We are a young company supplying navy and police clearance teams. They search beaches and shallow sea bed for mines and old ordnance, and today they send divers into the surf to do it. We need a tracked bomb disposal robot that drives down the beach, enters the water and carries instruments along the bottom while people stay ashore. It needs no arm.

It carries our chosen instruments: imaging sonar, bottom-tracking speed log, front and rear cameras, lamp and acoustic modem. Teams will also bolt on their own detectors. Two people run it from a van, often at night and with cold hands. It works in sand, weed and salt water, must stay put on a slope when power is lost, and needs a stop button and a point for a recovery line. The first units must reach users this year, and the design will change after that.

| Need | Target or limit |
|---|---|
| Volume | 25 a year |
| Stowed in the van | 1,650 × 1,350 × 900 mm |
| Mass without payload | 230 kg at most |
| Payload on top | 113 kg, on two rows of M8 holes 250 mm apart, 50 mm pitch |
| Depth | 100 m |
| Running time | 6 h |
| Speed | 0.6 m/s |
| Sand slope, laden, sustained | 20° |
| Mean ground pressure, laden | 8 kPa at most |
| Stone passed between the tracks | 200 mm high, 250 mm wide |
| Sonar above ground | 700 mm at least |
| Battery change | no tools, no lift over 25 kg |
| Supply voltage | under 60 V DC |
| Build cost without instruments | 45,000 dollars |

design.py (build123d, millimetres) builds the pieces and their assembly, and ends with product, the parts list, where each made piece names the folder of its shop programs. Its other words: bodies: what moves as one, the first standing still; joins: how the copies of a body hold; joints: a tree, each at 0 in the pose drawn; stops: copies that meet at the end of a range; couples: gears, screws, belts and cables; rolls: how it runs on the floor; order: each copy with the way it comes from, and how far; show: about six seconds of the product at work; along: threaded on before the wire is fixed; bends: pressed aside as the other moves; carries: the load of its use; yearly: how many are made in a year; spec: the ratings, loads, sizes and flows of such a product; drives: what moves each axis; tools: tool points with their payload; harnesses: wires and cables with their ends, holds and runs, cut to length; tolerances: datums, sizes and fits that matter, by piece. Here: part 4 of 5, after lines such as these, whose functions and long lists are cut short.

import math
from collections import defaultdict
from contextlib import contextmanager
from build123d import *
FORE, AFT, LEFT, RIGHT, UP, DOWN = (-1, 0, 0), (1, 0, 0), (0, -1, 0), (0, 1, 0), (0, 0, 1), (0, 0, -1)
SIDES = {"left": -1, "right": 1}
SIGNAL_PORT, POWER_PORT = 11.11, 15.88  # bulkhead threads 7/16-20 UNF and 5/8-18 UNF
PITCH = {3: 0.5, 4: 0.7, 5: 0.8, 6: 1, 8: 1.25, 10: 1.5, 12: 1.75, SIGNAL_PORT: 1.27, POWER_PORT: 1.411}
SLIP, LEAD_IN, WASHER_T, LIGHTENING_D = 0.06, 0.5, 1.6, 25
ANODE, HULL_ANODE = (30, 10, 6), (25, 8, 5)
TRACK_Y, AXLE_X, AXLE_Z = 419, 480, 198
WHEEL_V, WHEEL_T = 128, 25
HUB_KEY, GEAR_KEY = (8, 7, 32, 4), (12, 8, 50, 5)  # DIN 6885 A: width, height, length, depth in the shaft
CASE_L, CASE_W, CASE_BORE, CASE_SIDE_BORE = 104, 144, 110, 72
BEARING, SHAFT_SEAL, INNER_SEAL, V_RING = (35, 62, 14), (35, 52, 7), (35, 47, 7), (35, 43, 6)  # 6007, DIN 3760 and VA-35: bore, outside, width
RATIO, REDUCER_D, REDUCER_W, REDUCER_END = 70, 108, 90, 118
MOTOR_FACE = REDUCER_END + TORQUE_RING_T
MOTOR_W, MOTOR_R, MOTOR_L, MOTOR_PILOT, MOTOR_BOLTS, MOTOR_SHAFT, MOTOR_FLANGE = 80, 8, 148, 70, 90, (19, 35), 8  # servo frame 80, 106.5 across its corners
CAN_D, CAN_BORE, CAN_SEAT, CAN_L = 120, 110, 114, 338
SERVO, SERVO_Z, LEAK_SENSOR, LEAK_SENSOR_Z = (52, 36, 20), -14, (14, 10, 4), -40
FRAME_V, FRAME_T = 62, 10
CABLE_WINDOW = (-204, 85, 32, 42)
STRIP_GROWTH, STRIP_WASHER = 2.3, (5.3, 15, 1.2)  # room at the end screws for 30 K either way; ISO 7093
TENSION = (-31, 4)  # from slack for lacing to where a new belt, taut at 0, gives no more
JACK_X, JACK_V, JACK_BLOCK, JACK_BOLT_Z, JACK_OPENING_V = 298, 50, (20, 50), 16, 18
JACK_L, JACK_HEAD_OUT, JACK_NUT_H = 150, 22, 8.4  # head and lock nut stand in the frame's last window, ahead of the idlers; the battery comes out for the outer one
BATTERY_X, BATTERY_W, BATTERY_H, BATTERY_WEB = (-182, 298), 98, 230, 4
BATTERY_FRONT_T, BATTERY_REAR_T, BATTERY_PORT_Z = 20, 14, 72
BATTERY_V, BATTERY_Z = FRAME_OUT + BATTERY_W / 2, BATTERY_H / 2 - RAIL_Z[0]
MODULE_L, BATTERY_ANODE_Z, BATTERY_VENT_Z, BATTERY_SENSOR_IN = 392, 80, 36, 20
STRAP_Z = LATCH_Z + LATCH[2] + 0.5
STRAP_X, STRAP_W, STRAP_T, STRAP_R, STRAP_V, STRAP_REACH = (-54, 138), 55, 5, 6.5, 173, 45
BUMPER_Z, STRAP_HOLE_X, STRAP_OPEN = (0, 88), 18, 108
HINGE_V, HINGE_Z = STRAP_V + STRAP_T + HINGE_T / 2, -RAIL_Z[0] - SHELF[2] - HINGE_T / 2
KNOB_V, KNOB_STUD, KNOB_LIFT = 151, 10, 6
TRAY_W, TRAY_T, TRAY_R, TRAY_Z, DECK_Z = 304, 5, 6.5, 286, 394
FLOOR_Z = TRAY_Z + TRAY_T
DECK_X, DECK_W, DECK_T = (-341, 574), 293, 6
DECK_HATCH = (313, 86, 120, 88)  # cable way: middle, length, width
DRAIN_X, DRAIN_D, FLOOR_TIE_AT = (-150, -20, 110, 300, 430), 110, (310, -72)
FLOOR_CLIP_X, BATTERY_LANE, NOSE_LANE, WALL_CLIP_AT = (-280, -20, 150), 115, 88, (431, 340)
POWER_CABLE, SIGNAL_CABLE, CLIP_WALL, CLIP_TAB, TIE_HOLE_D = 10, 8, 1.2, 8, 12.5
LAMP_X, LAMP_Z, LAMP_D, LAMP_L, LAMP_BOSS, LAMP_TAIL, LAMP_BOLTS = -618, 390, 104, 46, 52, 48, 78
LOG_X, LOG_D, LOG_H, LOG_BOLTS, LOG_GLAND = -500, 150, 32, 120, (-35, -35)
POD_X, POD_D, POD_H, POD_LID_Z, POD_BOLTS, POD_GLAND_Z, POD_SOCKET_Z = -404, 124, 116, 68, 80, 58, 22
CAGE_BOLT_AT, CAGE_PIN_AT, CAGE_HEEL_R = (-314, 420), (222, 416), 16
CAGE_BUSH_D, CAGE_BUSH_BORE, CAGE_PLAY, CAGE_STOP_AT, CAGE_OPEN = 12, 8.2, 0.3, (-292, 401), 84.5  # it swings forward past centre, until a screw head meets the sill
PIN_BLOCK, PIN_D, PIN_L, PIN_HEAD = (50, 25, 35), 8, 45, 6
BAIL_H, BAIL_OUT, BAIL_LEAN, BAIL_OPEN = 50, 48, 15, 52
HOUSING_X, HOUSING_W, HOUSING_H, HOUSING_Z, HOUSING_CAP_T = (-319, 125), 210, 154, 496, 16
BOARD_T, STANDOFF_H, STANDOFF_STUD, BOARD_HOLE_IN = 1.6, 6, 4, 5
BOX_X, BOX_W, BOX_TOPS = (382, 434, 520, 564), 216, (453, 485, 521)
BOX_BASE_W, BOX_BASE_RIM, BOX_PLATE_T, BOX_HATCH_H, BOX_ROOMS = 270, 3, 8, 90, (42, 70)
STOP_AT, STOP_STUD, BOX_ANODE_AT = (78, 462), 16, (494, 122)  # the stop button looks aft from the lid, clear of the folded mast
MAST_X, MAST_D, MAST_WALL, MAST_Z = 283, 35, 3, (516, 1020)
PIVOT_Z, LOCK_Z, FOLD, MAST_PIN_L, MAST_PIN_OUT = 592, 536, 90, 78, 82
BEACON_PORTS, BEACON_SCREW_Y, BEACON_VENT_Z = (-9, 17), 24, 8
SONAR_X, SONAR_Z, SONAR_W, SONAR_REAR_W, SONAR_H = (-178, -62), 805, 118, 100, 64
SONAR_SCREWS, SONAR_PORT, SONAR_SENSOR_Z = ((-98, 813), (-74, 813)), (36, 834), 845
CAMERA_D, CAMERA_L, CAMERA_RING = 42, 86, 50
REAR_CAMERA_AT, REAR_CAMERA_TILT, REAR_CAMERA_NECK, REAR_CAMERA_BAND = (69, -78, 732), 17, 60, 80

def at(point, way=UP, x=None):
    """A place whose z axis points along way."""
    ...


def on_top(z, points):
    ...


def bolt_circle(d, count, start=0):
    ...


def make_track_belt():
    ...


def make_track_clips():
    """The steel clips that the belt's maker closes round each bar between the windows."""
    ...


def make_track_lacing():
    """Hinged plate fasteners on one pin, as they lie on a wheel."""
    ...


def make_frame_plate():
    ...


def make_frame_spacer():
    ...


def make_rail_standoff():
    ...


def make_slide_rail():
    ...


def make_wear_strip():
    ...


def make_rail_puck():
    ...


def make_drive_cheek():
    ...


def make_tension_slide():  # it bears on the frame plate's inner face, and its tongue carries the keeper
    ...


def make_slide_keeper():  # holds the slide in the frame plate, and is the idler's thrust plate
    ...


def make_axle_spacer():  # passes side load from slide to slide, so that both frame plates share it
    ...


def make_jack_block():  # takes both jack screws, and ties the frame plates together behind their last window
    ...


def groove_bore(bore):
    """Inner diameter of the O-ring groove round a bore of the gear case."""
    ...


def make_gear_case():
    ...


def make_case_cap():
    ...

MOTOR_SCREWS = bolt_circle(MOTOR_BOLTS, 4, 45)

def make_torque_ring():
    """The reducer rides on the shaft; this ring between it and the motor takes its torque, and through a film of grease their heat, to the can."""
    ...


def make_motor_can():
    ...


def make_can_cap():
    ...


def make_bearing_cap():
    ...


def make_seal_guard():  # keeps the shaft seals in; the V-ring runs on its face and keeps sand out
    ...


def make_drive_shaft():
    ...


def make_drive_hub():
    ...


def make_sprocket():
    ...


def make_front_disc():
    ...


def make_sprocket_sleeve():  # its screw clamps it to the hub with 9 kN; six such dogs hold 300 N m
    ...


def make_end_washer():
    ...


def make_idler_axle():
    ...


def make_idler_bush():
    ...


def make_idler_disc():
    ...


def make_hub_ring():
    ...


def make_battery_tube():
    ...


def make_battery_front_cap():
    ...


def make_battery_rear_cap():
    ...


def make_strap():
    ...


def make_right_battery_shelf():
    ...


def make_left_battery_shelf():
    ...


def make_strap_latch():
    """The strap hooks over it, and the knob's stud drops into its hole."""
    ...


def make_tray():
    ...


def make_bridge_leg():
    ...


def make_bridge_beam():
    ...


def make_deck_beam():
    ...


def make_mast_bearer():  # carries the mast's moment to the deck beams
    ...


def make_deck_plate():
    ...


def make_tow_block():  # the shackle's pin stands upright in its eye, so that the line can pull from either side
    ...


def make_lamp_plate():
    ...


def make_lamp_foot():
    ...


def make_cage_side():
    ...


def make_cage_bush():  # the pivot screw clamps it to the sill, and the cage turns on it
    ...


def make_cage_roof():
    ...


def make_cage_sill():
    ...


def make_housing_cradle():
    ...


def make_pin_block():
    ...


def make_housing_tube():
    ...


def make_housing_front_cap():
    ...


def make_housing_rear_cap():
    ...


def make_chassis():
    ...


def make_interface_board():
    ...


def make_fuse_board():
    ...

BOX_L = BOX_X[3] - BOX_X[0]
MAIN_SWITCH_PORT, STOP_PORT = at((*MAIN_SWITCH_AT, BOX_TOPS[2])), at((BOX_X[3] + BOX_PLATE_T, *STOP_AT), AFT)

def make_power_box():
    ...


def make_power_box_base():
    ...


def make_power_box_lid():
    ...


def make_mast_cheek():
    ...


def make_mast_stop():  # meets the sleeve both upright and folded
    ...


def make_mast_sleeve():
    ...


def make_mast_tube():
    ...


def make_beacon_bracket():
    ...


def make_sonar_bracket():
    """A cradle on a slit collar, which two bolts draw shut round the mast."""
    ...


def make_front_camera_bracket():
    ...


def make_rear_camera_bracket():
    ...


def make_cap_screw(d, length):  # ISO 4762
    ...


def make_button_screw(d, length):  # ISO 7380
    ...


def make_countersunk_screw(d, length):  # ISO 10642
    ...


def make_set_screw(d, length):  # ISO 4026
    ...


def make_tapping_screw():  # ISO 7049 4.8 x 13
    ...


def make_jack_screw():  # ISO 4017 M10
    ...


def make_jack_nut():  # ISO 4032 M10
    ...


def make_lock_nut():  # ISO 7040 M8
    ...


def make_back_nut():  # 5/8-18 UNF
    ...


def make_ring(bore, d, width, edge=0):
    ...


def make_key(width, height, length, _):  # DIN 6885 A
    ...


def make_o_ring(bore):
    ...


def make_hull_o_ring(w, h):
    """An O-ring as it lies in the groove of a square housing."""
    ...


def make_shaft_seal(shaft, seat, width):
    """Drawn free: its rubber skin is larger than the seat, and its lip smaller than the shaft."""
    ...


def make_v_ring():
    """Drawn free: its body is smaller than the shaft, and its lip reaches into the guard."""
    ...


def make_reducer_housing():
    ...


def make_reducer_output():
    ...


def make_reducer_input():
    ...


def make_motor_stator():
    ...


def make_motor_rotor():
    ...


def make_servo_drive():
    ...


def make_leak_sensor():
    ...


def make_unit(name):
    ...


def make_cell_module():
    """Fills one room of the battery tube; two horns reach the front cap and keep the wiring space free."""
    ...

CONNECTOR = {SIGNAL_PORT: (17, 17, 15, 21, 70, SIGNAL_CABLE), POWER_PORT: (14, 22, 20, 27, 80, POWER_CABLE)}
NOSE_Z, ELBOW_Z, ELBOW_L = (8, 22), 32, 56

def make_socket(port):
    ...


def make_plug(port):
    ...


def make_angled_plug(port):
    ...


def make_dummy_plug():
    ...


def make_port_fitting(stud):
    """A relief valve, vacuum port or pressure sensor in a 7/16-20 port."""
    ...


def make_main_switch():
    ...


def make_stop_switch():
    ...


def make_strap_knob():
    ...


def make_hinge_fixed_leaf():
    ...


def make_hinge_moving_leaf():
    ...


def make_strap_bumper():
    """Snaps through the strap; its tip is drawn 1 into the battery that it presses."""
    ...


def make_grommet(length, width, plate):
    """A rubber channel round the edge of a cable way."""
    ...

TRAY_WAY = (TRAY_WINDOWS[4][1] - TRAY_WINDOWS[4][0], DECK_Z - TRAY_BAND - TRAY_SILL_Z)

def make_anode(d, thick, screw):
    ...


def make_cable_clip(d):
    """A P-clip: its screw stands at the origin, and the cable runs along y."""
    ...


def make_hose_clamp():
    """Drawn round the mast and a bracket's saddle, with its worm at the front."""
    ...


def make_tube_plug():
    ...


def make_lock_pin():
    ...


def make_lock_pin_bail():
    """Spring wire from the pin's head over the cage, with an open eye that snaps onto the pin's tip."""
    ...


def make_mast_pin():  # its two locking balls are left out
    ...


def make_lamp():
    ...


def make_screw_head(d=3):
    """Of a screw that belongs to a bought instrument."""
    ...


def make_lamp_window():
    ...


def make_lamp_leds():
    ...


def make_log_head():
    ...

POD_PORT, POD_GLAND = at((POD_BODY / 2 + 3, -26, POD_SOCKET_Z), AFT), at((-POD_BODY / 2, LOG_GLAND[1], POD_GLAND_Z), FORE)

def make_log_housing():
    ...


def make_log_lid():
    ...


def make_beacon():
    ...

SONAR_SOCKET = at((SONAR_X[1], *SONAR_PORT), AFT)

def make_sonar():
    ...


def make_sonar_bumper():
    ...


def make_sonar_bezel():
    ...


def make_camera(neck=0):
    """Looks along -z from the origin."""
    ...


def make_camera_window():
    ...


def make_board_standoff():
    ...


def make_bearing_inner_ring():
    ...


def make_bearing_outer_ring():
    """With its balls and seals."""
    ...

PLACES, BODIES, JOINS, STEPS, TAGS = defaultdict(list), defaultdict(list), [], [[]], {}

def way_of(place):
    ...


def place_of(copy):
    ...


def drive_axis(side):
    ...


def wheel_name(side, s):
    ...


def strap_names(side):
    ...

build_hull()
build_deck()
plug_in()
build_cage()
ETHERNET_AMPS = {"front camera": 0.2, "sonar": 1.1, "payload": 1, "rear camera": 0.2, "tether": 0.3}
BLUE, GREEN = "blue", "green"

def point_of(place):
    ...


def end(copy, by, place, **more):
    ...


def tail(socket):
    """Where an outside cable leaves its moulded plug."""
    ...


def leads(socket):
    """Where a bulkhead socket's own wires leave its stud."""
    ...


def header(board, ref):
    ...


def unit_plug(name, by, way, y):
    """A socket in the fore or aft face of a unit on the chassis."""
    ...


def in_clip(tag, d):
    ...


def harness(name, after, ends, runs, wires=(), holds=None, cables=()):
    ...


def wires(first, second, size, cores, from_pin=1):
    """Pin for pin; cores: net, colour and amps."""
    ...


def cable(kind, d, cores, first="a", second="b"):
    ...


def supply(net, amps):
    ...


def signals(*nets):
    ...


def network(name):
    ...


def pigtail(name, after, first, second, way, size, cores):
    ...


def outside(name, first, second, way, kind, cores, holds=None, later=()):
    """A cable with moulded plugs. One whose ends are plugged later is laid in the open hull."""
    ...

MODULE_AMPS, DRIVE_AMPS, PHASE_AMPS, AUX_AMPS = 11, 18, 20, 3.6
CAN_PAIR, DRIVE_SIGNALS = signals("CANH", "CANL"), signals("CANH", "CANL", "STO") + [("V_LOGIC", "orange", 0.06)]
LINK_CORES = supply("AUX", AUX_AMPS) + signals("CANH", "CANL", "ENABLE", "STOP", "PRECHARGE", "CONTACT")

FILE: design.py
LOG_CORES, BEACON_CORES = supply("V_LOG", 0.2) + signals("LOG_TX", "LOG_RX"), supply("V_BEACON", 0.4) + signals("BEACON_TX", "BEACON_RX")
LAMP_CORES = [("V_LAMP", "red", 1.25), ("LAMP_LOW", "black", 1.25)]

def wire_track(side, s, k):
    battery, drive, servo = f"BAT_{side.upper()}", supply(f"DRIVE_{side.upper()}", DRIVE_AMPS), TAGS[f"{side} servo"]
    y, face = s * (TRACK_Y + BATTERY_V), BATTERY_X[1] - BATTERY_REAR_T - MODULE_L

    def on_module(name, by, z, across=0):
        return end(TAGS[f"{side} {name} module"], by, at((face, y + across, z), FORE))

    def leak_lead(name, socket, way):
        sensor, net = TAGS[f"{name} leak sensor"], name.upper().replace(" ", "_")
        pigtail(f"{name} leak sensor lead", sensor, end(sensor, "lead", place_of(sensor) * Pos(0, 0, LEAK_SENSOR[2])), socket, way, "AWG26 PTFE", supply(f"{net}_5V", 0.01) + signals(f"{net}_LEAK"))

    modules = {name: on_module(name, "XT60", z) for name, z in (("lower", 172), ("upper", 250))}
    harness(f"{side} battery leads", TAGS[f"{side} lower module"], {"a": leads(f"{side} battery socket"), **modules, "bms": on_module("lower", "JST XH 2", 150, -6)},
            [["a", 130, [-135, y + 18, 135], [-150, y + 24, 165], "lower"], ["a", 200, [-142, y - 16, 140], [-167, y - 16, 185], [-167, y - 12, 210], [-152, y, 245], "upper"],
             {"via": ["a", 110, [-130, y - 8, 120], [-132, y - 20, 135], "bms"], "cover": "twisted"}],
            [[net, f"a.{pin + j}", f"{name}.{pole}", f"AWG14 silicone {colour}", MODULE_AMPS] for j, name in enumerate(modules) for net, pin, pole, colour in ((battery, 1, 2, "red"), ("GND", 3, 1, "black"))]
            + wires("a", "bms", "AWG22 PTFE", CAN_PAIR, 5))
    pigtail(f"{side} module link", TAGS[f"{side} lower module"], on_module("lower", "JST PH 2", 187, 10), on_module("upper", "JST PH 2", 212, 10), [135, [-167, y + 10, 197]], "AWG26 PTFE", CAN_PAIR)
    leak_lead(f"{side} battery", on_module("lower", "JST GH 3", 106, 18), [50])

    def on_servo(by, across, up):
        return end(servo, by, place_of(servo) * Pos(across, -up, SERVO[2]))

    def on_motor(across, up):
        return end(f"Motor stator-{k}", "lead", drive_axis(side) * Pos(across, up, MOTOR_FACE + MOTOR_L))

    y, can = s * TRACK_Y, f"Motor can-{k}"
    harness(f"{side} servo leads", TAGS[f"{side} can socket"], {"a": leads(f"{side} can socket"), "b": on_servo("XT60", -13, 9), "c": on_servo("JST XH 4", 15, 9)},
            [["a", 100, [-145, y - 8, 224], [-158, y - 12, 207], "b"], {"via": ["a", 90, [-135, y + 9, 222], [-145, y + 14, 205], "c"], "cover": "twisted"}],
            [[net, f"a.{pin}", f"b.{3 - pin}", f"AWG12 PTFE {colour}", amps] for pin, (net, colour, amps) in enumerate(drive, 1)] + wires("a", "c", "AWG22 PTFE", DRIVE_SIGNALS, 3))
    pigtail(f"{side} motor phases", can, on_motor(-20, 20), on_servo("MR60", -13, -9), [135, [-168, y - 34, 196]], "AWG12 PTFE",
            [(f"{side.upper()}_{phase}", colour, PHASE_AMPS) for phase, colour in zip("UVW", ("brown", "black", "grey"))])
    pigtail(f"{side} encoder", can, on_motor(20, 20), on_servo("JST GH 8", 12.5, -9), [140, [-165, y + 38, 196]], "AWG26 PTFE",
            supply(f"{side.upper()}_5V", 0.1) + signals(*[f"{side.upper()}_{line}" for line in ("MA+", "MA-", "SLO+", "SLO-", "NTC+", "NTC-")]))
    pigtail(f"{side} brake", can, on_motor(0, -20), on_servo("JST PH 2", 2, -9), [130, [-163, y + 2, 156]], "AWG24 PTFE",
            [(f"{side.upper()}_BRAKE{pole}", colour, 0.85) for pole, colour in (("+", "red"), ("-", "blue"))])
    leak_lead(side, on_servo("JST GH 3", 22, -9), [65, [-128, y + 16, 158]])

    battery_cores = [(net, colour, MODULE_AMPS) for net, colour in ((battery, "red"), (battery, "brown"), ("GND", "black"), ("GND", "blue"))]
    outside(f"{side} battery", f"{side} battery socket", f"box {side} battery socket",
            [382, [-212, s * 532, 262], [-206, s * 486, 285], [-208, s * 352, 283], "leg", 272, [-165, s * 158, 323], [-105, s * 122, 312], "fore", 172, "aft",
             430, [245, s * 115, 302], [300, s * 114, 350], [318, s * 104, 425], [365, s * 82, 494]],
            "6x0.34 twisted-pair hybrid PUR subsea cable, black", [(net, f"{colour} 2.5 mm2", amps) for net, colour, amps in battery_cores] + CAN_PAIR,
            {"leg": in_clip(f"{side} leg clip", POWER_CABLE), "fore": in_clip(f"{side} floor clip 0", POWER_CABLE), "aft": in_clip(f"{side} floor clip 1", POWER_CABLE)}, "ab")
    outside(f"{side} drive", f"{side} can socket", f"box {side} drive socket",
            [126, "frame", 275, [190, s * 382, 230], [252, s * 352, 240], "leg", 305, [270, s * 178, 260], [375, s * 162, 270], "wall", 178, [416, s * 160, 420], [411, s * 146, 472]],
            "6x0.34 twisted-pair hybrid PUR subsea cable, black", [(net, f"{colour} 4 mm2", amps) for net, colour, amps in drive] + DRIVE_SIGNALS,
            {name.split()[-1]: in_clip(f"{side} {name} clip", POWER_CABLE) for name in ("frame", "rear leg", "wall")}, "b")

    harness(f"box {side} battery leads", "@power box shell", {"a": leads(f"box {side} battery socket"), "b": header("Fuse", f"J{k}"), "c": header("Fuse", f"J{k + 9}")},
            [["a", 125, [554, s * 74, 488], [540, s * 66, 462], "b"], {"via": ["a", 180, [552, s * 58, 490], [535, s * 50, 460], [475, s * 46, 455], "c"], "cover": "twisted"}],
            wires("a", "b", "AWG14 silicone", battery_cores) + wires("a", "c", "AWG22 PTFE", CAN_PAIR, 5))
    harness(f"box {side} drive leads", "@power box shell", {"a": leads(f"box {side} drive socket"), "b": header("Fuse", f"J{k + 2}"), "c": header("Fuse", f"J{k + 4}")},
            [["a", 140, [422, s * 58, 415], [443, s * 68, 432], [453, s * 72, 462], "b"], {"via": ["a", 110, [422, s * 44, 420], [452, s * 36, 438], "c"], "cover": "twisted"}],
            [[net, f"a.{pin}", f"b.{3 - pin}", f"AWG12 PTFE {colour}", amps] for pin, (net, colour, amps) in enumerate(drive, 1)] + wires("a", "c", "AWG22 PTFE", DRIVE_SIGNALS, 3))


def wire_power_box():
    pigtail("box link leads", "@power box shell", leads("link socket"), header("Fuse", "J7"), [180, [553, 32, 485], [535, 24, 458], [490, 8, 456]], "AWG22 PTFE", LINK_CORES)
    pigtail("main switch leads", "@power box shell", end("Main switch-1", "lead", MAIN_SWITCH_PORT * at((0, 0, -24), DOWN)), header("Fuse", "J9"),
            [125, [540, -26, 462], [515, -20, 456]], "AWG20 PTFE", [("AUX_FUSED", "red", AUX_AMPS), ("AUX", "orange", AUX_AMPS)])
    pigtail("stop switch leads", "@power box shell", end("Stop switch-1", "lead", STOP_PORT * at((0, 0, -STOP_STUD), DOWN)), header("Fuse", "J8"),
            [190, [520, 88, 460], [492, 70, 458], [482, 35, 456]], "AWG22 PTFE", [("V_COIL", "red", 0.07), ("V_COIL", "brown", 0.02), ("COIL_HIGH", "orange", 0.07), ("STO", "yellow", 0.02)])


def wire_housing():
    built = TAGS["last board screw"]
    for name, ref, size, cores in (("log", "J5", "AWG22 PTFE", LOG_CORES), ("beacon", "J6", "AWG22 PTFE", BEACON_CORES), ("lamp", "J9", "AWG22 PTFE", LAMP_CORES),
                                   ("link", "J8", "AWG22 PTFE", LINK_CORES), ("depth", "J7", "AWG26 PTFE", supply("+3V3", 0.01) + signals("SDA", "SCL"))):
        pigtail(f"{name} port leads", built, leads(f"{name} port"), header("Interface", ref), [80], size, cores)
    for k, name in enumerate(ETHERNET_AMPS):
        pigtail(f"{name} port leads", built, leads(f"{name} port"), unit_plug("Ethernet switch", "JST XH 6", AFT, 23 * (k - 2)), [85], "AWG22 PTFE", network(name))
    for name, ref, unit, way, size, cores in (
            ("converter input", "J11", unit_plug("DC converter", "Micro-Fit 2x1", AFT, -14), [190, [30, 40, 535], [-30, 0, 530]], "AWG20 PTFE", supply("AUX", AUX_AMPS)),
            ("converter output", "J1", unit_plug("DC converter", "JST VH 2", AFT, -46), [88, [-40, -56, 528]], "AWG18 silicone", supply("+24V", 5.6)),
            ("gyro supply", "J2", unit_plug("Gyro unit", "JST XH 2", AFT, -25), [145, [-50, -28, 526]], "AWG22 PTFE", supply("V_GYRO", 0.35)),
            ("computer supply", "J3", unit_plug("Computer", "JST XH 4", AFT, 36), [140, [-40, 28, 524], [-64, 34, 490]], "AWG22 PTFE", supply("V_COMPUTER", 0.85) + signals("HOST_TX", "HOST_RX")),
            ("switch supply", "J4", unit_plug("Ethernet switch", "JST VH 2", FORE, 48), [115, [-40, 56, 528], [-62, 56, 492]], "AWG20 PTFE", supply("V_SWITCH", 2.9))):
        pigtail(name, built, header("Interface", ref), unit, way, size, cores)
    pigtail("gyro data", built, unit_plug("Gyro unit", "JST GH 4", AFT, 14), unit_plug("Computer", "JST GH 4", AFT, 14), [160, [-90, 14, 518], [-72, 14, 488]],
            "AWG26 PTFE", signals("GYRO_TX+", "GYRO_TX-", "GYRO_RX+", "GYRO_RX-"))
    pigtail("computer network", built, unit_plug("Computer", "JST PH 4", AFT, -30), unit_plug("Ethernet switch", "JST PH 4", FORE, -20), [100],
            "AWG26 PTFE", signals("LAN_TX+", "LAN_TX-", "LAN_RX+", "LAN_RX-"))


def wire_deck():
    outside("link", "link port", "link socket", [270, [240, 56, 525], [295, 64, 498], [350, 48, 500]], "8x0.5 PUR subsea cable, black", LINK_CORES)
    for name, side, first, cores in (("lamp", "right", [292, [-470, 20, 390], [-451, 56, 385], [-408, 86, 362], [-350, 90, 315], "nose", 263], LAMP_CORES), ("log", "left", [272], LOG_CORES)):
        y = SIDES[side] * NOSE_LANE
        holds = {hold: in_clip(f"{side} nose clip {k}", SIGNAL_CABLE) for k, hold in enumerate(("nose", "fore", "aft")) if f"{side} nose clip {k}" in TAGS}
        outside(name, f"{name} socket", f"{name} port", [*first, "fore", 172, "aft", 376, [228, y, 304], [274, y, 370], [270, y, 470], [236, y, 526]], "4x0.5 PUR subsea cable, black", cores, holds, "b")
    harness("log head lead", "@log housing", {"a": end("Doppler log head-1", "mould", Pos(LOG_X + LOG_GLAND[0], LOG_GLAND[1], TRAY_Z + 24)),
                                              "b": end("Doppler log housing-1", "M8 8", place_of("Doppler log housing-1") * POD_GLAND)},
            [["a", 68, "b"]], cables=[{"kind": "transducer cable, black", "d": 6, "from": "a", "to": "b", "amps": 0.2}])


def wire_mast():
    data = "6x0.34 twisted-pair PUR subsea cable, "
    outside("sonar", "sonar socket", "sonar port",
            [340, [262, 140, 805], [275, 142, 735], [280, 80, 655], "cheek", 360, [338, 38, 548], [348, 4, 492], [345, -36, 440], [350, -52, 370], "floor", 242, [266, -52, 365], [245, -48, 445]],
            data + GREEN, network("sonar"), {"cheek": {"tie": "Mast cheek-2", "at": [312, 37, 588], "along": [0.5, -0.1, -0.85]},
                                             "floor": {"tie": "Tray-1", "at": [FLOOR_TIE_AT[0], -52, FLOOR_Z + 4.5], "along": FORE}})
    outside("rear camera", "rear camera socket", "rear camera port", [430, [92, -78, 788], [84, -74, 730], [140, -45, 670], [208, 22, 628], "cheek", 165, [250, 44, 500]],
            data + BLUE, network("rear camera"), {"cheek": {"tie": "Mast cheek-2", "at": [227, 37, 568], "along": [0.2, 0.1, -1]}})
    harness("mast cables", TAGS["beacon port plug"], {name: tail(socket) for name, socket in zip("abcd", ("front camera socket", "front camera port", "beacon socket", "beacon port"))},
            [["a", 160, [325, 55, 808], "mast"], ["c", 165, [292, -42, 825], "mast"], ["mast", 275, [322, -42, 680], [292, -52, 580], "cheek", 256, [338, -64, 400], [352, -66, 340], "floor", 142, [266, -68, 375], "fork"],
             ["fork", 96, "b"], ["fork", 166, [250, -55, 500], "d"]],
            holds={"mast": {"tie": "Mast tube-1", "at": [MAST_X + 26, 0, 752], "along": DOWN}, "cheek": {"tie": "Mast cheek-1", "at": [291, -41.5, 505], "along": [0.2, 0, -1]},
                   "floor": {"tie": "Tray-1", "at": [FLOOR_TIE_AT[0], -65, FLOOR_Z + 8.5], "along": FORE}, "fork": {"at": [263, -68, 410], "along": [-0.2, 0, 1]}},
            cables=[cable(data + BLUE, SIGNAL_CABLE, network("front camera")), cable("4x0.5 PUR subsea cable, black", SIGNAL_CABLE, BEACON_CORES, "c", "d")])


for number, (side, sign) in enumerate(SIDES.items(), 1):
    wire_track(side, sign, number)
wire_power_box()
wire_housing()
wire_deck()
wire_mast()


def copies(name, piece):
    return [place * piece for place in PLACES[name]]


if __name__ == "__main__":
    assembly = Compound(children=[
        *copies("Tray", make_tray()),  # Tray
        *copies("Doppler log head", make_log_head()),  # Doppler log head
        *copies("Doppler log housing", make_log_housing()),  # Doppler log housing
        *copies("Doppler log lid", make_log_lid()),  # Doppler log lid
        *copies("Doppler log lid screw", make_screw_head(4)),  # Doppler log lid screw
        *copies("Signal socket", make_socket(SIGNAL_PORT)),  # Signal socket
        *copies("Lamp plate", make_lamp_plate()),  # Lamp plate
        *copies("Lamp foot", make_lamp_foot()),  # Lamp foot
        *copies("Washer M8", make_ring(8.4, 16, WASHER_T)),  # Washer M8
        *copies("Lamp", make_lamp()),  # Lamp
        *copies("Lamp LEDs", make_lamp_leds()),  # Lamp LEDs
        *copies("Lamp window", make_lamp_window()),  # Lamp window
        *copies("Lamp bezel screw", make_screw_head()),  # Lamp bezel screw
        *copies("Lamp centre screw", make_screw_head(4)),  # Lamp centre screw
        *copies("Tow block", make_tow_block()),  # Tow block
        *copies("Signal plug", make_plug(SIGNAL_PORT)),  # Signal plug
        *copies("Bridge beam", make_bridge_beam()),  # Bridge beam
        *copies("Deck beam", make_deck_beam()),  # Deck beam
        *copies("Tray grommet", make_grommet(*TRAY_WAY, TRAY_T)),  # Tray grommet
        *copies("Signal cable clip", make_cable_clip(SIGNAL_CABLE)),  # Signal cable clip
        *copies("Power cable clip", make_cable_clip(POWER_CABLE)),  # Power cable clip
        *copies("Frame plate", make_frame_plate()),  # Frame plate
        *copies("Frame grommet", make_grommet(*CABLE_WINDOW[2:], FRAME_T)),  # Frame grommet
        *copies("Frame spacer", make_frame_spacer()),  # Frame spacer
        *copies("Rail standoff", make_rail_standoff()),  # Rail standoff
        *copies("Slide rail", make_slide_rail()),  # Slide rail
        *copies("Left battery shelf", make_left_battery_shelf()),  # Left battery shelf
        *copies("Right battery shelf", make_right_battery_shelf()),  # Right battery shelf
        *copies("Wear strip", make_wear_strip()),  # Wear strip
        *copies("Large washer M5", make_ring(*STRIP_WASHER)),  # Large washer M5
        *copies("Rail puck", make_rail_puck()),  # Rail puck
        *copies("Bridge leg", make_bridge_leg()),  # Bridge leg
        *copies("Anode", make_anode(*ANODE)),  # Anode
        *copies("Hull anode", make_anode(*HULL_ANODE)),  # Hull anode
        *copies("Idler axle", make_idler_axle()),  # Idler axle
        *copies("Tension slide", make_tension_slide()),  # Tension slide
        *copies("Slide keeper", make_slide_keeper()),  # Slide keeper
        *copies("Axle spacer", make_axle_spacer()),  # Axle spacer
        *copies("Jack screw", make_jack_screw()),  # Jack screw
        *copies("Jack nut", make_jack_nut()),  # Jack nut
        *copies("Jack block", make_jack_block()),  # Jack block
        *copies("Gear case", make_gear_case()),  # Gear case
        *copies("Case O-ring", make_o_ring(groove_bore(CAN_SEAT))),  # Case O-ring
        *copies("Reducer housing", make_reducer_housing()),  # Reducer housing
        *copies("Reducer output", make_reducer_output()),  # Reducer output
        *copies("Reducer input", make_reducer_input()),  # Reducer input
        *copies("Motor stator", make_motor_stator()),  # Motor stator
        *copies("Motor rotor", make_motor_rotor()),  # Motor rotor
        *copies("Torque ring", make_torque_ring()),  # Torque ring
        *copies("Case cap", make_case_cap()),  # Case cap
        *copies("Drive shaft", make_drive_shaft()),  # Drive shaft
        *copies("Gear key", make_key(*GEAR_KEY)),  # Gear key
        *copies("Bearing inner ring", make_bearing_inner_ring()),  # Bearing inner ring
        *copies("Bearing outer ring", make_bearing_outer_ring()),  # Bearing outer ring
        *copies("Bearing cap O-ring", make_o_ring(groove_bore(CASE_SIDE_BORE))),  # Bearing cap O-ring
        *copies("Bearing cap", make_bearing_cap()),  # Bearing cap
        *copies("Inner shaft seal", make_shaft_seal(*INNER_SEAL)),  # Inner shaft seal
        *copies("Shaft seal", make_shaft_seal(*SHAFT_SEAL)),  # Shaft seal
        *copies("V-ring seal", make_v_ring()),  # V-ring seal
        *copies("Seal guard", make_seal_guard()),  # Seal guard
        *copies("Motor can", make_motor_can()),  # Motor can
        *copies("Can cap", make_can_cap()),  # Can cap
        *copies("Can O-ring", make_o_ring(108)),  # Can O-ring
        *copies("Servo drive", make_servo_drive()),  # Servo drive
        *copies("Leak sensor", make_leak_sensor()),  # Leak sensor
        *copies("Drive socket", make_socket(POWER_PORT)),  # Drive socket
        *copies("Drive plug", make_plug(POWER_PORT)),  # Drive plug
        *copies("Angled drive plug", make_angled_plug(POWER_PORT)),  # Angled drive plug
        *copies("Power socket", make_socket(POWER_PORT)),  # Power socket
        *copies("Back nut", make_back_nut()),  # Back nut
        *copies("Vacuum port", make_port_fitting(9)),  # Vacuum port
        *copies("Power plug", make_plug(POWER_PORT)),  # Power plug
        *copies("Drive cheek", make_drive_cheek()),  # Drive cheek
        *copies("Hub key", make_key(*HUB_KEY)),  # Hub key
        *copies("Drive hub", make_drive_hub()),  # Drive hub
        *copies("Sprocket", make_sprocket()),  # Sprocket
        *copies("Front disc", make_front_disc()),  # Front disc
        *copies("Sprocket sleeve", make_sprocket_sleeve()),  # Sprocket sleeve
        *copies("End washer", make_end_washer()),  # End washer
        *copies("Idler bush", make_idler_bush()),  # Idler bush
        *copies("Idler disc", make_idler_disc()),  # Idler disc
        *copies("Hub ring", make_hub_ring()),  # Hub ring
        *copies("Battery tube", make_battery_tube()),  # Battery tube
        *copies("Cell module", make_cell_module()),  # Cell module
        *copies("Battery O-ring", make_hull_o_ring(BATTERY_W, BATTERY_H)),  # Battery O-ring
        *copies("Battery rear cap", make_battery_rear_cap()),  # Battery rear cap
        *copies("Battery front cap", make_battery_front_cap()),  # Battery front cap
        *copies("Relief valve", make_port_fitting(9)),  # Relief valve
        *copies("Angled power plug", make_angled_plug(POWER_PORT)),  # Angled power plug
        *copies("Strap latch", make_strap_latch()),  # Strap latch
        *copies("Strap", make_strap()),  # Strap
        *copies("Strap bumper", make_strap_bumper()),  # Strap bumper
        *copies("Hinge fixed leaf", make_hinge_fixed_leaf()),  # Hinge fixed leaf
        *copies("Hinge moving leaf", make_hinge_moving_leaf()),  # Hinge moving leaf
        *copies("Strap knob", make_strap_knob()),  # Strap knob
        *copies("Track belt", make_track_belt()),  # Track belt
        *copies("Track clips", make_track_clips()),  # Track clips
        *copies("Track lacing", make_track_lacing()),  # Track lacing
        *copies("Deck plate", make_deck_plate()),  # Deck plate
        *copies("Deck grommet", make_grommet(*DECK_HATCH[2:], DECK_T)),  # Deck grommet
        *copies("Mast cheek", make_mast_cheek()),  # Mast cheek
        *copies("Mast bearer", make_mast_bearer()),  # Mast bearer
        *copies("Mast stop", make_mast_stop()),  # Mast stop
        *copies("Power box base", make_power_box_base()),  # Power box base
        *copies("Board standoff", make_board_standoff()),  # Board standoff
        *copies("Fuse board", make_fuse_board()),  # Fuse board
        *copies("Base O-ring", make_hull_o_ring(BOX_L, BOX_W)),  # Base O-ring
        *copies("Power box", make_power_box()),  # Power box
        *copies("Link socket", make_socket(SIGNAL_PORT)),  # Link socket
        *copies("Link plug", make_plug(SIGNAL_PORT)),  # Link plug
        *copies("Main switch", make_main_switch()),  # Main switch
        *copies("Stop switch", make_stop_switch()),  # Stop switch
        *copies("Lid O-ring", make_hull_o_ring(BOX_W, BOX_HATCH_H)),  # Lid O-ring
        *copies("Power box lid", make_power_box_lid()),  # Power box lid
        *copies("Washer M6", make_ring(6.4, 12, WASHER_T)),  # Washer M6
        *copies("Housing tube", make_housing_tube()),  # Housing tube
        *copies("Housing O-ring", make_hull_o_ring(HOUSING_W, HOUSING_H)),  # Housing O-ring
        *copies("Housing rear cap", make_housing_rear_cap()),  # Housing rear cap
        *copies("Depth sensor", make_port_fitting(17)),  # Depth sensor
        *copies("Chassis", make_chassis()),  # Chassis
        *copies("Gyro unit", make_unit("Gyro unit")),  # Gyro unit
        *copies("DC converter", make_unit("DC converter")),  # DC converter
        *copies("Computer", make_unit("Computer")),  # Computer
        *copies("Ethernet switch", make_unit("Ethernet switch")),  # Ethernet switch
        *copies("Interface board", make_interface_board()),  # Interface board
        *copies("Housing front cap", make_housing_front_cap()),  # Housing front cap
        *copies("Cage sill", make_cage_sill()),  # Cage sill
        *copies("Housing cradle", make_housing_cradle()),  # Housing cradle
        *copies("Pin block", make_pin_block()),  # Pin block
        *copies("Mast sleeve", make_mast_sleeve()),  # Mast sleeve
        *copies("Mast tube", make_mast_tube()),  # Mast tube
        *copies("Rear camera bracket", make_rear_camera_bracket()),  # Rear camera bracket
        *copies("Hose clamp", make_hose_clamp()),  # Hose clamp
        *copies("Rear camera", make_camera(REAR_CAMERA_NECK)),  # Rear camera
        *copies("Rear camera window", make_camera_window()),  # Rear camera window
        *copies("Bracket tapping screw", make_tapping_screw()),  # Bracket tapping screw
        *copies("Sonar bracket", make_sonar_bracket()),  # Sonar bracket
        *copies("Sonar", make_sonar()),  # Sonar
        *copies("Sonar bumper", make_sonar_bumper()),  # Sonar bumper
        *copies("Sonar bezel", make_sonar_bezel()),  # Sonar bezel
        *copies("Angled signal plug", make_angled_plug(SIGNAL_PORT)),  # Angled signal plug
        *copies("Lock nut", make_lock_nut()),  # Lock nut
        *copies("Front camera bracket", make_front_camera_bracket()),  # Front camera bracket
        *copies("Front camera", make_camera()),  # Front camera
        *copies("Front camera window", make_camera_window()),  # Front camera window
        *copies("Beacon bracket", make_beacon_bracket()),  # Beacon bracket
        *copies("Beacon", make_beacon()),  # Beacon
        *copies("Beacon vent screw", make_screw_head()),  # Beacon vent screw
        *copies("Dummy plug", make_dummy_plug()),  # Dummy plug
        *copies("Tube plug", make_tube_plug()),  # Tube plug
        *copies("Mast pin", make_mast_pin()),  # Mast pin
        *copies("Cage roof", make_cage_roof()),  # Cage roof
        *copies("Cage side", make_cage_side()),  # Cage side
        *copies("Cage bush", make_cage_bush()),  # Cage bush
        *copies("Lock pin", make_lock_pin()),  # Lock pin
        *copies("Lock pin bail", make_lock_pin_bail()),  # Lock pin bail
        *copies("Button screw M4x10 with thread lock", make_button_screw(4, 10)),  # Button screw M4x10 with thread lock
        *copies("Button screw M5x8 with thread lock", make_button_screw(5, 8)),  # Button screw M5x8 with thread lock
        *copies("Button screw M5x10 with thread lock", make_button_screw(5, 10)),  # Button screw M5x10 with thread lock
        *copies("Button screw M5x16 with thread lock", make_button_screw(5, 16)),  # Button screw M5x16 with thread lock
        *copies("Button screw M6x16 with thread lock", make_button_screw(6, 16)),  # Button screw M6x16 with thread lock
        *copies("Button screw M6x20 with thread lock", make_button_screw(6, 20)),  # Button screw M6x20 with thread lock
        *copies("Button screw M6x25 with thread lock", make_button_screw(6, 25)),  # Button screw M6x25 with thread lock
        *copies("Button screw M6x40 with thread lock", make_button_screw(6, 40)),  # Button screw M6x40 with thread lock
        *copies("Button screw M6x45 with thread lock", make_button_screw(6, 45)),  # Button screw M6x45 with thread lock
        *copies("Button screw M8x12 with thread lock", make_button_screw(8, 12)),  # Button screw M8x12 with thread lock
        *copies("Button screw M8x20 with thread lock", make_button_screw(8, 20)),  # Button screw M8x20 with thread lock
        *copies("Button screw M8x25 with thread lock", make_button_screw(8, 25)),  # Button screw M8x25 with thread lock
        *copies("Button screw M8x40", make_button_screw(8, 40)),  # Button screw M8x40
        *copies("Button screw M8x45 with thread lock", make_button_screw(8, 45)),  # Button screw M8x45 with thread lock
        *copies("Button screw M8x75 with thread lock", make_button_screw(8, 75)),  # Button screw M8x75 with thread lock
        *copies("Button screw M8x80", make_button_screw(8, 80)),  # Button screw M8x80
        *copies("Button screw M8x80 with thread lock", make_button_screw(8, 80)),  # Button screw M8x80 with thread lock
        *copies("Button screw M10x20 with thread lock", make_button_screw(10, 20)),  # Button screw M10x20 with thread lock
        *copies("Cap screw M3x6 with thread lock", make_cap_screw(3, 6)),  # Cap screw M3x6 with thread lock
        *copies("Cap screw M3x8 with thread lock", make_cap_screw(3, 8)),  # Cap screw M3x8 with thread lock
        *copies("Cap screw M5x16 with thread lock", make_cap_screw(5, 16)),  # Cap screw M5x16 with thread lock
        *copies("Cap screw M5x20 with thread lock", make_cap_screw(5, 20)),  # Cap screw M5x20 with thread lock
        *copies("Cap screw M5x25 with thread lock", make_cap_screw(5, 25)),  # Cap screw M5x25 with thread lock
        *copies("Cap screw M5x30 with thread lock", make_cap_screw(5, 30)),  # Cap screw M5x30 with thread lock
        *copies("Cap screw M6x12 with thread lock", make_cap_screw(6, 12)),  # Cap screw M6x12 with thread lock
        *copies("Cap screw M6x16 with thread lock", make_cap_screw(6, 16)),  # Cap screw M6x16 with thread lock
        *copies("Cap screw M6x25 with thread lock", make_cap_screw(6, 25)),  # Cap screw M6x25 with thread lock
        *copies("Cap screw M6x35 with thread lock", make_cap_screw(6, 35)),  # Cap screw M6x35 with thread lock
        *copies("Cap screw M6x40 with thread lock", make_cap_screw(6, 40)),  # Cap screw M6x40 with thread lock
        *copies("Cap screw M6x60 with thread lock", make_cap_screw(6, 60)),  # Cap screw M6x60 with thread lock
        *copies("Cap screw M8x10 with thread lock", make_cap_screw(8, 10)),  # Cap screw M8x10 with thread lock
        *copies("Cap screw M8x20 with thread lock", make_cap_screw(8, 20)),  # Cap screw M8x20 with thread lock
        *copies("Cap screw M8x30 with thread lock", make_cap_screw(8, 30)),  # Cap screw M8x30 with thread lock
        *copies("Countersunk screw M5x16 with thread lock", make_countersunk_screw(5, 16)),  # Countersunk screw M5x16 with thread lock
        *copies("Countersunk screw M5x25 with thread lock", make_countersunk_screw(5, 25)),  # Countersunk screw M5x25 with thread lock
        *copies("Countersunk screw M6x20 with thread lock", make_countersunk_screw(6, 20)),  # Countersunk screw M6x20 with thread lock
        *copies("Countersunk screw M6x35 with thread lock", make_countersunk_screw(6, 35)),  # Countersunk screw M6x35 with thread lock
        *copies("Set screw M8x12 with thread lock", make_set_screw(8, 12)),  # Set screw M8x12 with thread lock
    ])

ALUMINIUM, SHEET_ALUMINIUM, STAINLESS = "aluminium 6061-T6", "aluminium 5052-H32", "stainless steel 316"
MADE = {
    (ALUMINIUM, "black anodised"): [
        "Frame plate", "Frame spacer", "Rail standoff", "Slide rail", "Drive cheek", "Tension slide", "Axle spacer", "Jack block", "Gear case", "Case cap", "Torque ring", "Motor can", "Can cap",
        "Bearing cap", "Seal guard", "Battery tube", "Battery front cap", "Battery rear cap", "Strap latch", "Bridge leg", "Bridge beam", "Deck beam", "Deck plate", "Lamp plate",
        "Lamp foot", "Cage side", "Cage roof", "Cage sill", "Housing cradle", "Pin block", "Housing tube", "Housing front cap", "Housing rear cap", "Power box",
        "Power box base", "Power box lid", "Mast bearer", "Mast cheek", "Mast stop", "Mast sleeve", "Mast tube", "Left battery shelf", "Right battery shelf", "Tow block"],
    (SHEET_ALUMINIUM, "black anodised"): ["Tray", "Strap", "Chassis"],
    (STAINLESS, "stainless steel"): ["Drive shaft", "Drive hub", "End washer", "Idler axle", "Hub ring", "Cage bush", "Sprocket sleeve", "Slide keeper"],
    ("HDPE", "#2a2a2c plastic"): ["Sprocket", "Front disc", "Idler disc", "Wear strip"],
    ("acetal (POM)", "black plastic"): ["Idler bush", "Rail puck"],
    ("PA12", "black plastic"): ["Beacon bracket", "Sonar bracket", "Front camera bracket", "Rear camera bracket"],
    ("FR4", "green"): ["Interface board", "Fuse board"],
}
SCREW_STANDARDS = {"Cap": "ISO4762", "Button": "ISO7380", "Countersunk": "ISO10642", "Set": "ISO4026"}


def threads(places, d, depth, male=False, pitch=None):
    return [{"male": male, "d": d, "pitch": pitch or PITCH[d], "from": list(p.position), "to": list((p * Pos(0, 0, -depth)).position)} for p in places]


def bought(name, material, finish, grams=None, *thread_lists):
    piece = {"bought": name, "material": material, "finish": finish}
    if grams:
        piece["grams"] = grams
    if thread_lists:
        piece["threads"] = [thread for some in thread_lists for thread in some]
    return piece


def fastener(name):
    return bought(name, STAINLESS, "stainless steel")


def o_ring(name):
    return bought(name, "rubber NBR", "black rubber")


def stud(port, length):
    return threads([Location()], port, length, male=True)


def sleeve_thread(port, male=False):
    """The thread of a connector's locking sleeve."""
    return threads([Pos(0, 0, NOSE_Z[1])], CONNECTOR[port][2], NOSE_Z[1] - NOSE_Z[0], male, 1.5)


def connectors(kind, thread, port, socket_grams, plug_grams):
    """The socket and the plugs of one pattern of contacts."""
    socket = bought(f"wet-mate bulkhead connector {thread} with O-ring and leads, {CONTACTS[kind]}", "brass", "brass", socket_grams, stud(port, CONNECTOR[port][0]), sleeve_thread(port, True))
    plugs = {name: bought(f"{form}wet-mate cable plug with locking sleeve, {CONTACTS[kind]}", "acetal (POM)", "black plastic", plug_grams, sleeve_thread(port))
             for name, form in ((f"{kind} plug", ""), (f"Angled {kind.lower()} plug", "angled ")) if name in PLACES}
    return {f"{kind} socket": socket, **plugs}


def camera_threads(neck):
    return threads([Pos(0, 0, CAMERA_L + neck)], SIGNAL_PORT, 20) + threads([at((CAMERA_D / 2, 0, CAMERA_RING), AFT)], 5, 9)


TRACK = "rubber track belt 381 wide, 36 rows at 80 mm, with steel clips and a laced splice"
MOTOR = "brushless servo motor, frame 80, 48 V 750 W, 2.39 N m at 3000 rpm, with absolute BiSS-C encoder, winding thermistor and spring-applied brake 4 N m"
REDUCER = "shaft-mounted right-angle planetary reducer 70:1, 140 N m (250 peak), hollow output 40 mm"
BALL_BEARING = "ball bearing 6007-2RS C3, 35 x 62 x 14"
LAMP = "subsea LED lamp 24 V 30 W"
LOG = "Doppler velocity log electronics with compass, 24 V 4 W"
SONAR = "multibeam imaging sonar 24 V 25 W, Ethernet"
CAMERAS = {"Front camera": ("subsea camera 24 V 4 W, Ethernet", 0, 230), "Rear camera": ("subsea low-light camera 24 V 5 W, Ethernet", REAR_CAMERA_NECK, 320)}
LOCK_PIN = "wire lock pin 8 x 45, stainless"
BUTT_HINGE = "marine butt hinge 55 x 40 x 3, stainless"
BEACON = "acoustic modem beacon 24 V 10 W"
CONTACTS = {"Signal": "6 x 5 A", "Link": "8 x 5 A", "Power": "4 x 30 A and 2 signal contacts", "Drive": "2 x 30 A and 4 signal contacts"}
BOUGHT = {
    **{name: fastener(f"{SCREW_STANDARDS[name.split()[0]]} {name.split()[2]}") for name in PLACES if " screw M" in name},
    "Washer M6": fastener("ISO7089 M6"),
    "Washer M8": fastener("ISO7089 M8"),
    "Jack screw": fastener(f"ISO4017 M10x{JACK_L}"),
    "Jack nut": fastener("ISO4032 M10"),
    "Lock nut": fastener("ISO7040 M8"),
    "Large washer M5": fastener("large washer M5, 5.3 x 15 x 1.2"),
    "Strap bumper": bought("push-in rubber bumper for an 11 mm hole, 5 mm panel", "rubber EPDM", "black rubber"),
    **{f"{place} grommet": bought(f"rubber edge grommet for {plate} mm plate, cut to length and bonded into a ring", "rubber EPDM", "black rubber")
       for place, plate in (("Frame", FRAME_T), ("Tray", TRAY_T), ("Deck", DECK_T))},
    "Gear key": fastener("parallel key DIN6885 A 12 x 8 x 50"),
    "Hub key": fastener("parallel key DIN6885 A 8 x 7 x 32"),
    "Bracket tapping screw": fastener("TAPPING 4.8x13"),
    "Hinge fixed leaf": fastener(BUTT_HINGE),
    "Hinge moving leaf": fastener(BUTT_HINGE),
    "Back nut": bought("thin back nut 5/8-18 for a bulkhead connector", STAINLESS, "stainless steel", None, threads([Pos(0, 0, 4)], POWER_PORT, 4)),
    "Lock pin": fastener(LOCK_PIN),
    "Lock pin bail": {**fastener(LOCK_PIN), "flexible": True},
    "Mast pin": fastener("ball lock pin 8 x 70, stainless"),
    "Hose clamp": fastener("worm-drive hose clamp 32-50, band 12 x 0.7"),
    "Board standoff": bought("male-female hexagon standoff M3 x 6 + 4", "brass", "brass", 1.3, stud(3, STANDOFF_STUD), threads([Pos(0, 0, STANDOFF_H)], 3, 5)),
    "Strap knob": bought("round knob 40 mm with stainless stud M6 x 10", "PA6", "black plastic", 26, stud(6, KNOB_STUD)),
    "Tube plug": bought("soft ribbed tube plug 35 x 3", "TPE", "black rubber"),
    "Power cable clip": bought("nylon P-clip 10 mm, M5", "PA6", "black plastic"),
    "Signal cable clip": bought("nylon P-clip 8 mm, M5", "PA6", "black plastic"),
    "Anode": bought("sacrificial zinc disc anode 30 mm", "zinc", "zinc"),
    "Hull anode": bought("sacrificial zinc disc anode 25 mm", "zinc", "zinc"),
    "Track belt": {**bought(TRACK, "rubber", "black rubber"), "flexible": True},
    "Track clips": {**bought(TRACK, "stainless steel 304", "grey steel"), "flexible": True},  # 72 stiff clips, drawn as one piece that bends with the belt
    "Track lacing": fastener(TRACK),
    "Motor stator": bought(MOTOR, "aluminium", "black paint", 2400),
    "Motor rotor": bought(MOTOR, "steel", "steel", 900),
    "Reducer housing": bought(REDUCER, "aluminium", "aluminium", 4600, threads(on_top(REDUCER_END, MOTOR_SCREWS), 6, 14)),
    "Reducer output": bought(REDUCER, "steel", "steel", 800),
    "Reducer input": bought(REDUCER, "steel", "steel", 200),
    "Bearing inner ring": bought(BALL_BEARING, "bearing steel 100Cr6", "steel", 60),
    "Bearing outer ring": bought(BALL_BEARING, "bearing steel 100Cr6", "steel", 95),

    "Shaft seal": o_ring("rotary shaft seal 35 x 52 x 7, high-pressure type, 25 bar at 0.1 m/s"),
    "Inner shaft seal": o_ring("rotary shaft seal 35 x 47 x 7, high-pressure type, 25 bar at 0.1 m/s"),
    "V-ring seal": o_ring("V-ring seal VA-35, NBR"),
    "Case O-ring": o_ring("ORING 117x3.53"),
    "Bearing cap O-ring": o_ring("ORING 75x3.53"),
    "Can O-ring": o_ring("ORING 108x3.53"),
    "Battery O-ring": o_ring("O-ring 177.39 x 3.53, NBR 70"),
    "Housing O-ring": o_ring("O-ring 196.44 x 3.53, NBR 70"),
    "Base O-ring": o_ring("O-ring 221.84 x 3.53, NBR 70"),
    "Lid O-ring": o_ring("O-ring 164.69 x 3.53, NBR 70"),
    "Servo drive": bought("servo drive 20-80 V 20 A, 40 A peak, CANopen, BiSS-C, with a separate logic supply, safe torque off and a 24 V brake output", "aluminium", "dark grey paint", 70),
    "Leak sensor": bought("humidity sensor 5 V with analogue output and leads", "ABS", "white plastic", 2),
    # 56 cells of size 21700, 14 in series; iron phosphate cells of that energy don't go into the room
    "Cell module": bought("lithium-ion battery module 50.4 V 20 Ah with BMS protection, CAN, a sensor input, thermistor and 12.5 A fuse", "PP", "blue plastic", 4700),
    "Gyro unit": bought("fibre-optic gyro inertial unit 24 V 8 W", "aluminium", "aluminium", 700),
    "DC converter": bought("DC converter 36-75 V to 24 V 150 W", "aluminium", "black paint", 110),
    "Computer": bought("fanless embedded computer 24 V 20 W", "aluminium", "dark grey paint", 650),
    "Ethernet switch": bought("Ethernet switch, 8 ports with fused 24 V feeds, 3 W", "aluminium", "grey paint", 180),
    **connectors("Signal", "7/16-20", SIGNAL_PORT, 45, 30),
    **connectors("Link", "7/16-20", SIGNAL_PORT, 45, 30),
    **connectors("Power", "5/8-18", POWER_PORT, 85, 60),
    **connectors("Drive", "5/8-18", POWER_PORT, 85, 60),
    "Dummy plug": bought("wet-mate dummy plug with locking sleeve", "acetal (POM)", "#f07818 plastic", 14, sleeve_thread(SIGNAL_PORT)),
    "Relief valve": bought("pressure relief valve 7/16-20 with O-ring", STAINLESS, "stainless steel", 18, stud(SIGNAL_PORT, 9)),
    "Vacuum port": bought("capped vacuum test port 7/16-20 with O-ring", STAINLESS, "stainless steel", 18, stud(SIGNAL_PORT, 9)),
    "Depth sensor": bought("pressure sensor 30 bar, I2C, 7/16-20 with O-ring", STAINLESS, "stainless steel", 22, stud(SIGNAL_PORT, 17)),
    "Main switch": bought("sealed rotary switch 60 V 10 A, 5/8-18 with O-ring", STAINLESS, "stainless steel", 60, stud(POWER_PORT, 24)),
    "Stop switch": bought("sealed pressure-balanced latching emergency stop button, 40 mm head, 2 NC 60 V 2 A, 5/8-18 with O-ring", STAINLESS, "#c0281e plastic", 90, stud(POWER_PORT, STOP_STUD)),
    "Lamp": bought(LAMP, "aluminium", "black anodised", 780, threads([at((x, y, 0), DOWN) for x, y in bolt_circle(LAMP_BOLTS, 4, 45)], 5, 9.5),
                   threads([at((0, 0, -LAMP_TAIL), DOWN)], SIGNAL_PORT, 20)),
    "Lamp LEDs": bought(LAMP, "silicone", "#f4dc8c plastic", 4),
    "Lamp window": bought(LAMP, "glass", "clear", 28),
    "Lamp bezel screw": fastener(LAMP),
    "Lamp centre screw": fastener(LAMP),
    "Doppler log head": bought("Doppler velocity log transducer head with its cable", "acetal (POM)", "black plastic", 850, threads(on_top(0, bolt_circle(LOG_BOLTS, 3, 60)), 6, 14)),
    "Doppler log housing": bought(LOG, "aluminium", "black anodised", 800,
                                  threads([at((x, y, 0), DOWN) for x, y in bolt_circle(POD_BOLTS, 3)], 6, 14), threads([POD_PORT], SIGNAL_PORT, 20)),
    "Doppler log lid": bought(LOG, "aluminium", "#0a8fdc paint", 400),
    "Doppler log lid screw": fastener(LOG),
    "Beacon vent screw": fastener(BEACON),
    "Beacon": bought(BEACON, "aluminium", "black anodised", 750, threads([at((x, 0, 0), DOWN) for x in BEACON_PORTS], SIGNAL_PORT, 20),
                     threads([at((0, s * BEACON_SCREW_Y, 0), DOWN) for s in (-1, 1)], 5, 11)),
    "Sonar": bought(SONAR, "aluminium", "black anodised", 950, threads([SONAR_SOCKET], SIGNAL_PORT, 20),
                    threads([at((x, s * SONAR_REAR_W / 2, z), (0, s, 0)) for x, z in SONAR_SCREWS for s in (-1, 1)], 5, 11)),
    "Sonar bumper": bought(SONAR, "aluminium", "#12a8ee paint", 30),
    "Sonar bezel": bought(SONAR, "aluminium", "#1478c0 paint", 7),
    **{name: bought(unit, "aluminium", "black anodised", grams, camera_threads(neck)) for name, (unit, neck, grams) in CAMERAS.items()},
    **{f"{name} window": bought(unit, "glass", "clear", 4) for name, (unit, _, _) in CAMERAS.items()},
}


def hinge(name, body, point, axis, carrier="frame", **more):
    return {"name": name, "type": "hinge", "on": carrier, "moves": body, "at": list(point), "axis": list(axis), **more}


KNOB_TURN, PIN_OUT = 360 * KNOB_LIFT / PITCH[6], PIN_L + 2
JOINTS, COUPLES, STOPS, DRIVES, BENDS = [], [], [], [], []
for number, (side, sign) in enumerate(SIDES.items(), 1):
    middle, slide = sign * TRACK_Y, TAGS[f"{wheel_name(side, -1)} slide"]
    JOINTS += [hinge(f"{side} drive", f"{side} drive wheel", (-AXLE_X, middle, AXLE_Z), LEFT),
               hinge(f"{side} motor", f"{side} rotor", (MOTOR_FACE - AXLE_X, middle, AXLE_Z), AFT),
               {"name": f"{side} tension", "type": "slide", "on": "frame", "moves": f"{side} idler axle", "at": [AXLE_X, middle, AXLE_Z], "axis": AFT, "range": TENSION,
                "after": {f"{wheel_name(side, hand)} jack lock": 360 for hand in (-1, 1)}}]
    STOPS += [{"joint": f"{side} tension", "at": TENSION[0], "between": [slide, TAGS[f"{side} frame plate"]]},
              {"joint": f"{side} tension", "at": TENSION[1], "between": [TAGS[f"{side} outer idler"], f"Track belt-{number}"]}]  # with a worn belt it runs on to TAKE_UP
    COUPLES.append({"follows": f"{side} motor", "drive": f"{side} drive", "ratio": RATIO, "between": [f"Reducer input-{number}", f"Reducer output-{number}"], "unit": True})
    DRIVES.append({"joint": f"{side} drive", "by": [f"Motor stator-{number}", f"Motor rotor-{number}"], "rated": 140, "peak": 250, "speed": 257, "brake": True})
    for hand in (sign, -sign):
        wheel, jack = wheel_name(side, hand), (JACK_X, middle + hand * JACK_V, AXLE_Z)
        lock = f"{wheel} jack lock"
        JOINTS += [hinge(f"{wheel} idler", f"{wheel} idler wheel", (AXLE_X, middle + hand * WHEEL_V, AXLE_Z), LEFT, f"{side} idler axle"),
                   hinge(f"{wheel} jack", f"{wheel} jack screw", jack, AFT, holds_by=[TAGS[lock], TAGS[f"{side} jack block"]]),
                   {"name": lock, "type": "screw", "on": f"{wheel} jack screw", "moves": lock, "at": jack, "axis": FORE, "pitch": PITCH[10], "range": [0, 360]}]
        COUPLES += [{"follows": f"{wheel} idler", "drive": f"{side} drive", "between": [TAGS[f"{wheel} idler"], TAGS[f"{wheel} sprocket"]], "belt": f"Track belt-{number}"},
                    {"follows": f"{wheel} jack", "drive": f"{side} tension", "ratio": -360 / PITCH[10], "between": [TAGS[f"{wheel} jack"], TAGS[f"{wheel} slide"]]}]
    for strap, x in zip(strap_names(side), STRAP_X):  # with its knob undone, a strap swings down to the ground and the battery slides out over it
        knob = f"{strap} knob"
        JOINTS += [hinge(strap, strap, (x, middle + sign * HINGE_V, AXLE_Z + HINGE_Z), (-sign, 0, 0), range=[0, STRAP_OPEN], after={knob: KNOB_TURN}, holds_by=[TAGS[knob], TAGS[f"{strap} latch"]]),
                   {"name": knob, "type": "screw", "on": strap, "moves": knob, "at": [x, middle + sign * KNOB_V, AXLE_Z + STRAP_Z], "axis": UP, "pitch": PITCH[6], "range": [0, KNOB_TURN]}]
        STOPS.append({"joint": strap, "at": 0, "between": [TAGS[f"{strap} bumper"], TAGS[f"{side} battery tube"]]})
    pin, bail, snap = f"{side} cage pin", f"{side} bail", [f"Lock pin bail-{number}", f"Lock pin-{number}"]
    pivot = place_of(snap[1]) * at((0, 0, PIN_HEAD), LEFT)
    JOINTS += [{"name": pin, "type": "slide", "on": "frame", "moves": pin, "at": point_of(pivot), "axis": (0, sign, 0), "range": [0, PIN_OUT], "comes_out": True, "after": {bail: BAIL_OPEN}},
               hinge(bail, bail, point_of(pivot), way_of(pivot), pin, range=[0, BAIL_OPEN], holds_by=snap)]
    BENDS.append(snap)
JOINTS += [{"name": "mast pin", "type": "slide", "on": "frame", "moves": "mast pin", "at": [MAST_X, 0, LOCK_Z], "axis": RIGHT, "range": [0, MAST_PIN_OUT], "comes_out": True},
           hinge("mast fold", "mast", (MAST_X, 0, PIVOT_Z), RIGHT, range=[0, FOLD], after={"mast pin": MAST_PIN_OUT}, holds_by=["Mast pin-1", "Mast sleeve-1"]),
           hinge("cage", "cage", (CAGE_BOLT_AT[0], 0, CAGE_BOLT_AT[1]), LEFT, range=[0, CAGE_OPEN], holds_by=["Lock pin-1", "Cage side-1"],
                 after={f"{side} {name}": far for side in SIDES for name, far in (("bail", BAIL_OPEN), ("cage pin", PIN_OUT))})]
STOPS += [{"joint": "cage", "at": 0, "between": ["Cage side-1", "Deck plate-1"]}, {"joint": "cage", "at": CAGE_OPEN, "between": [TAGS["cage stop"], "Cage sill-1"]}]
STOPS += [{"joint": "mast fold", "at": end, "between": ["Mast sleeve-1", "Mast stop-1"]} for end in (0, FOLD)]


def shaft_fit(d, z, size, **more):
    return {"at": [0, d / 2, z], "size": size, **more}


def bore_fit(z, size, **more):
    return {"at": [0, 0, z], "size": size, **more}


def key_fit(key, x, z):
    """Both flanks of a keyseat or keyway."""
    return [{"at": [x, s * key[0] / 2, z], "place": 0.025} for s in (-1, 1)]
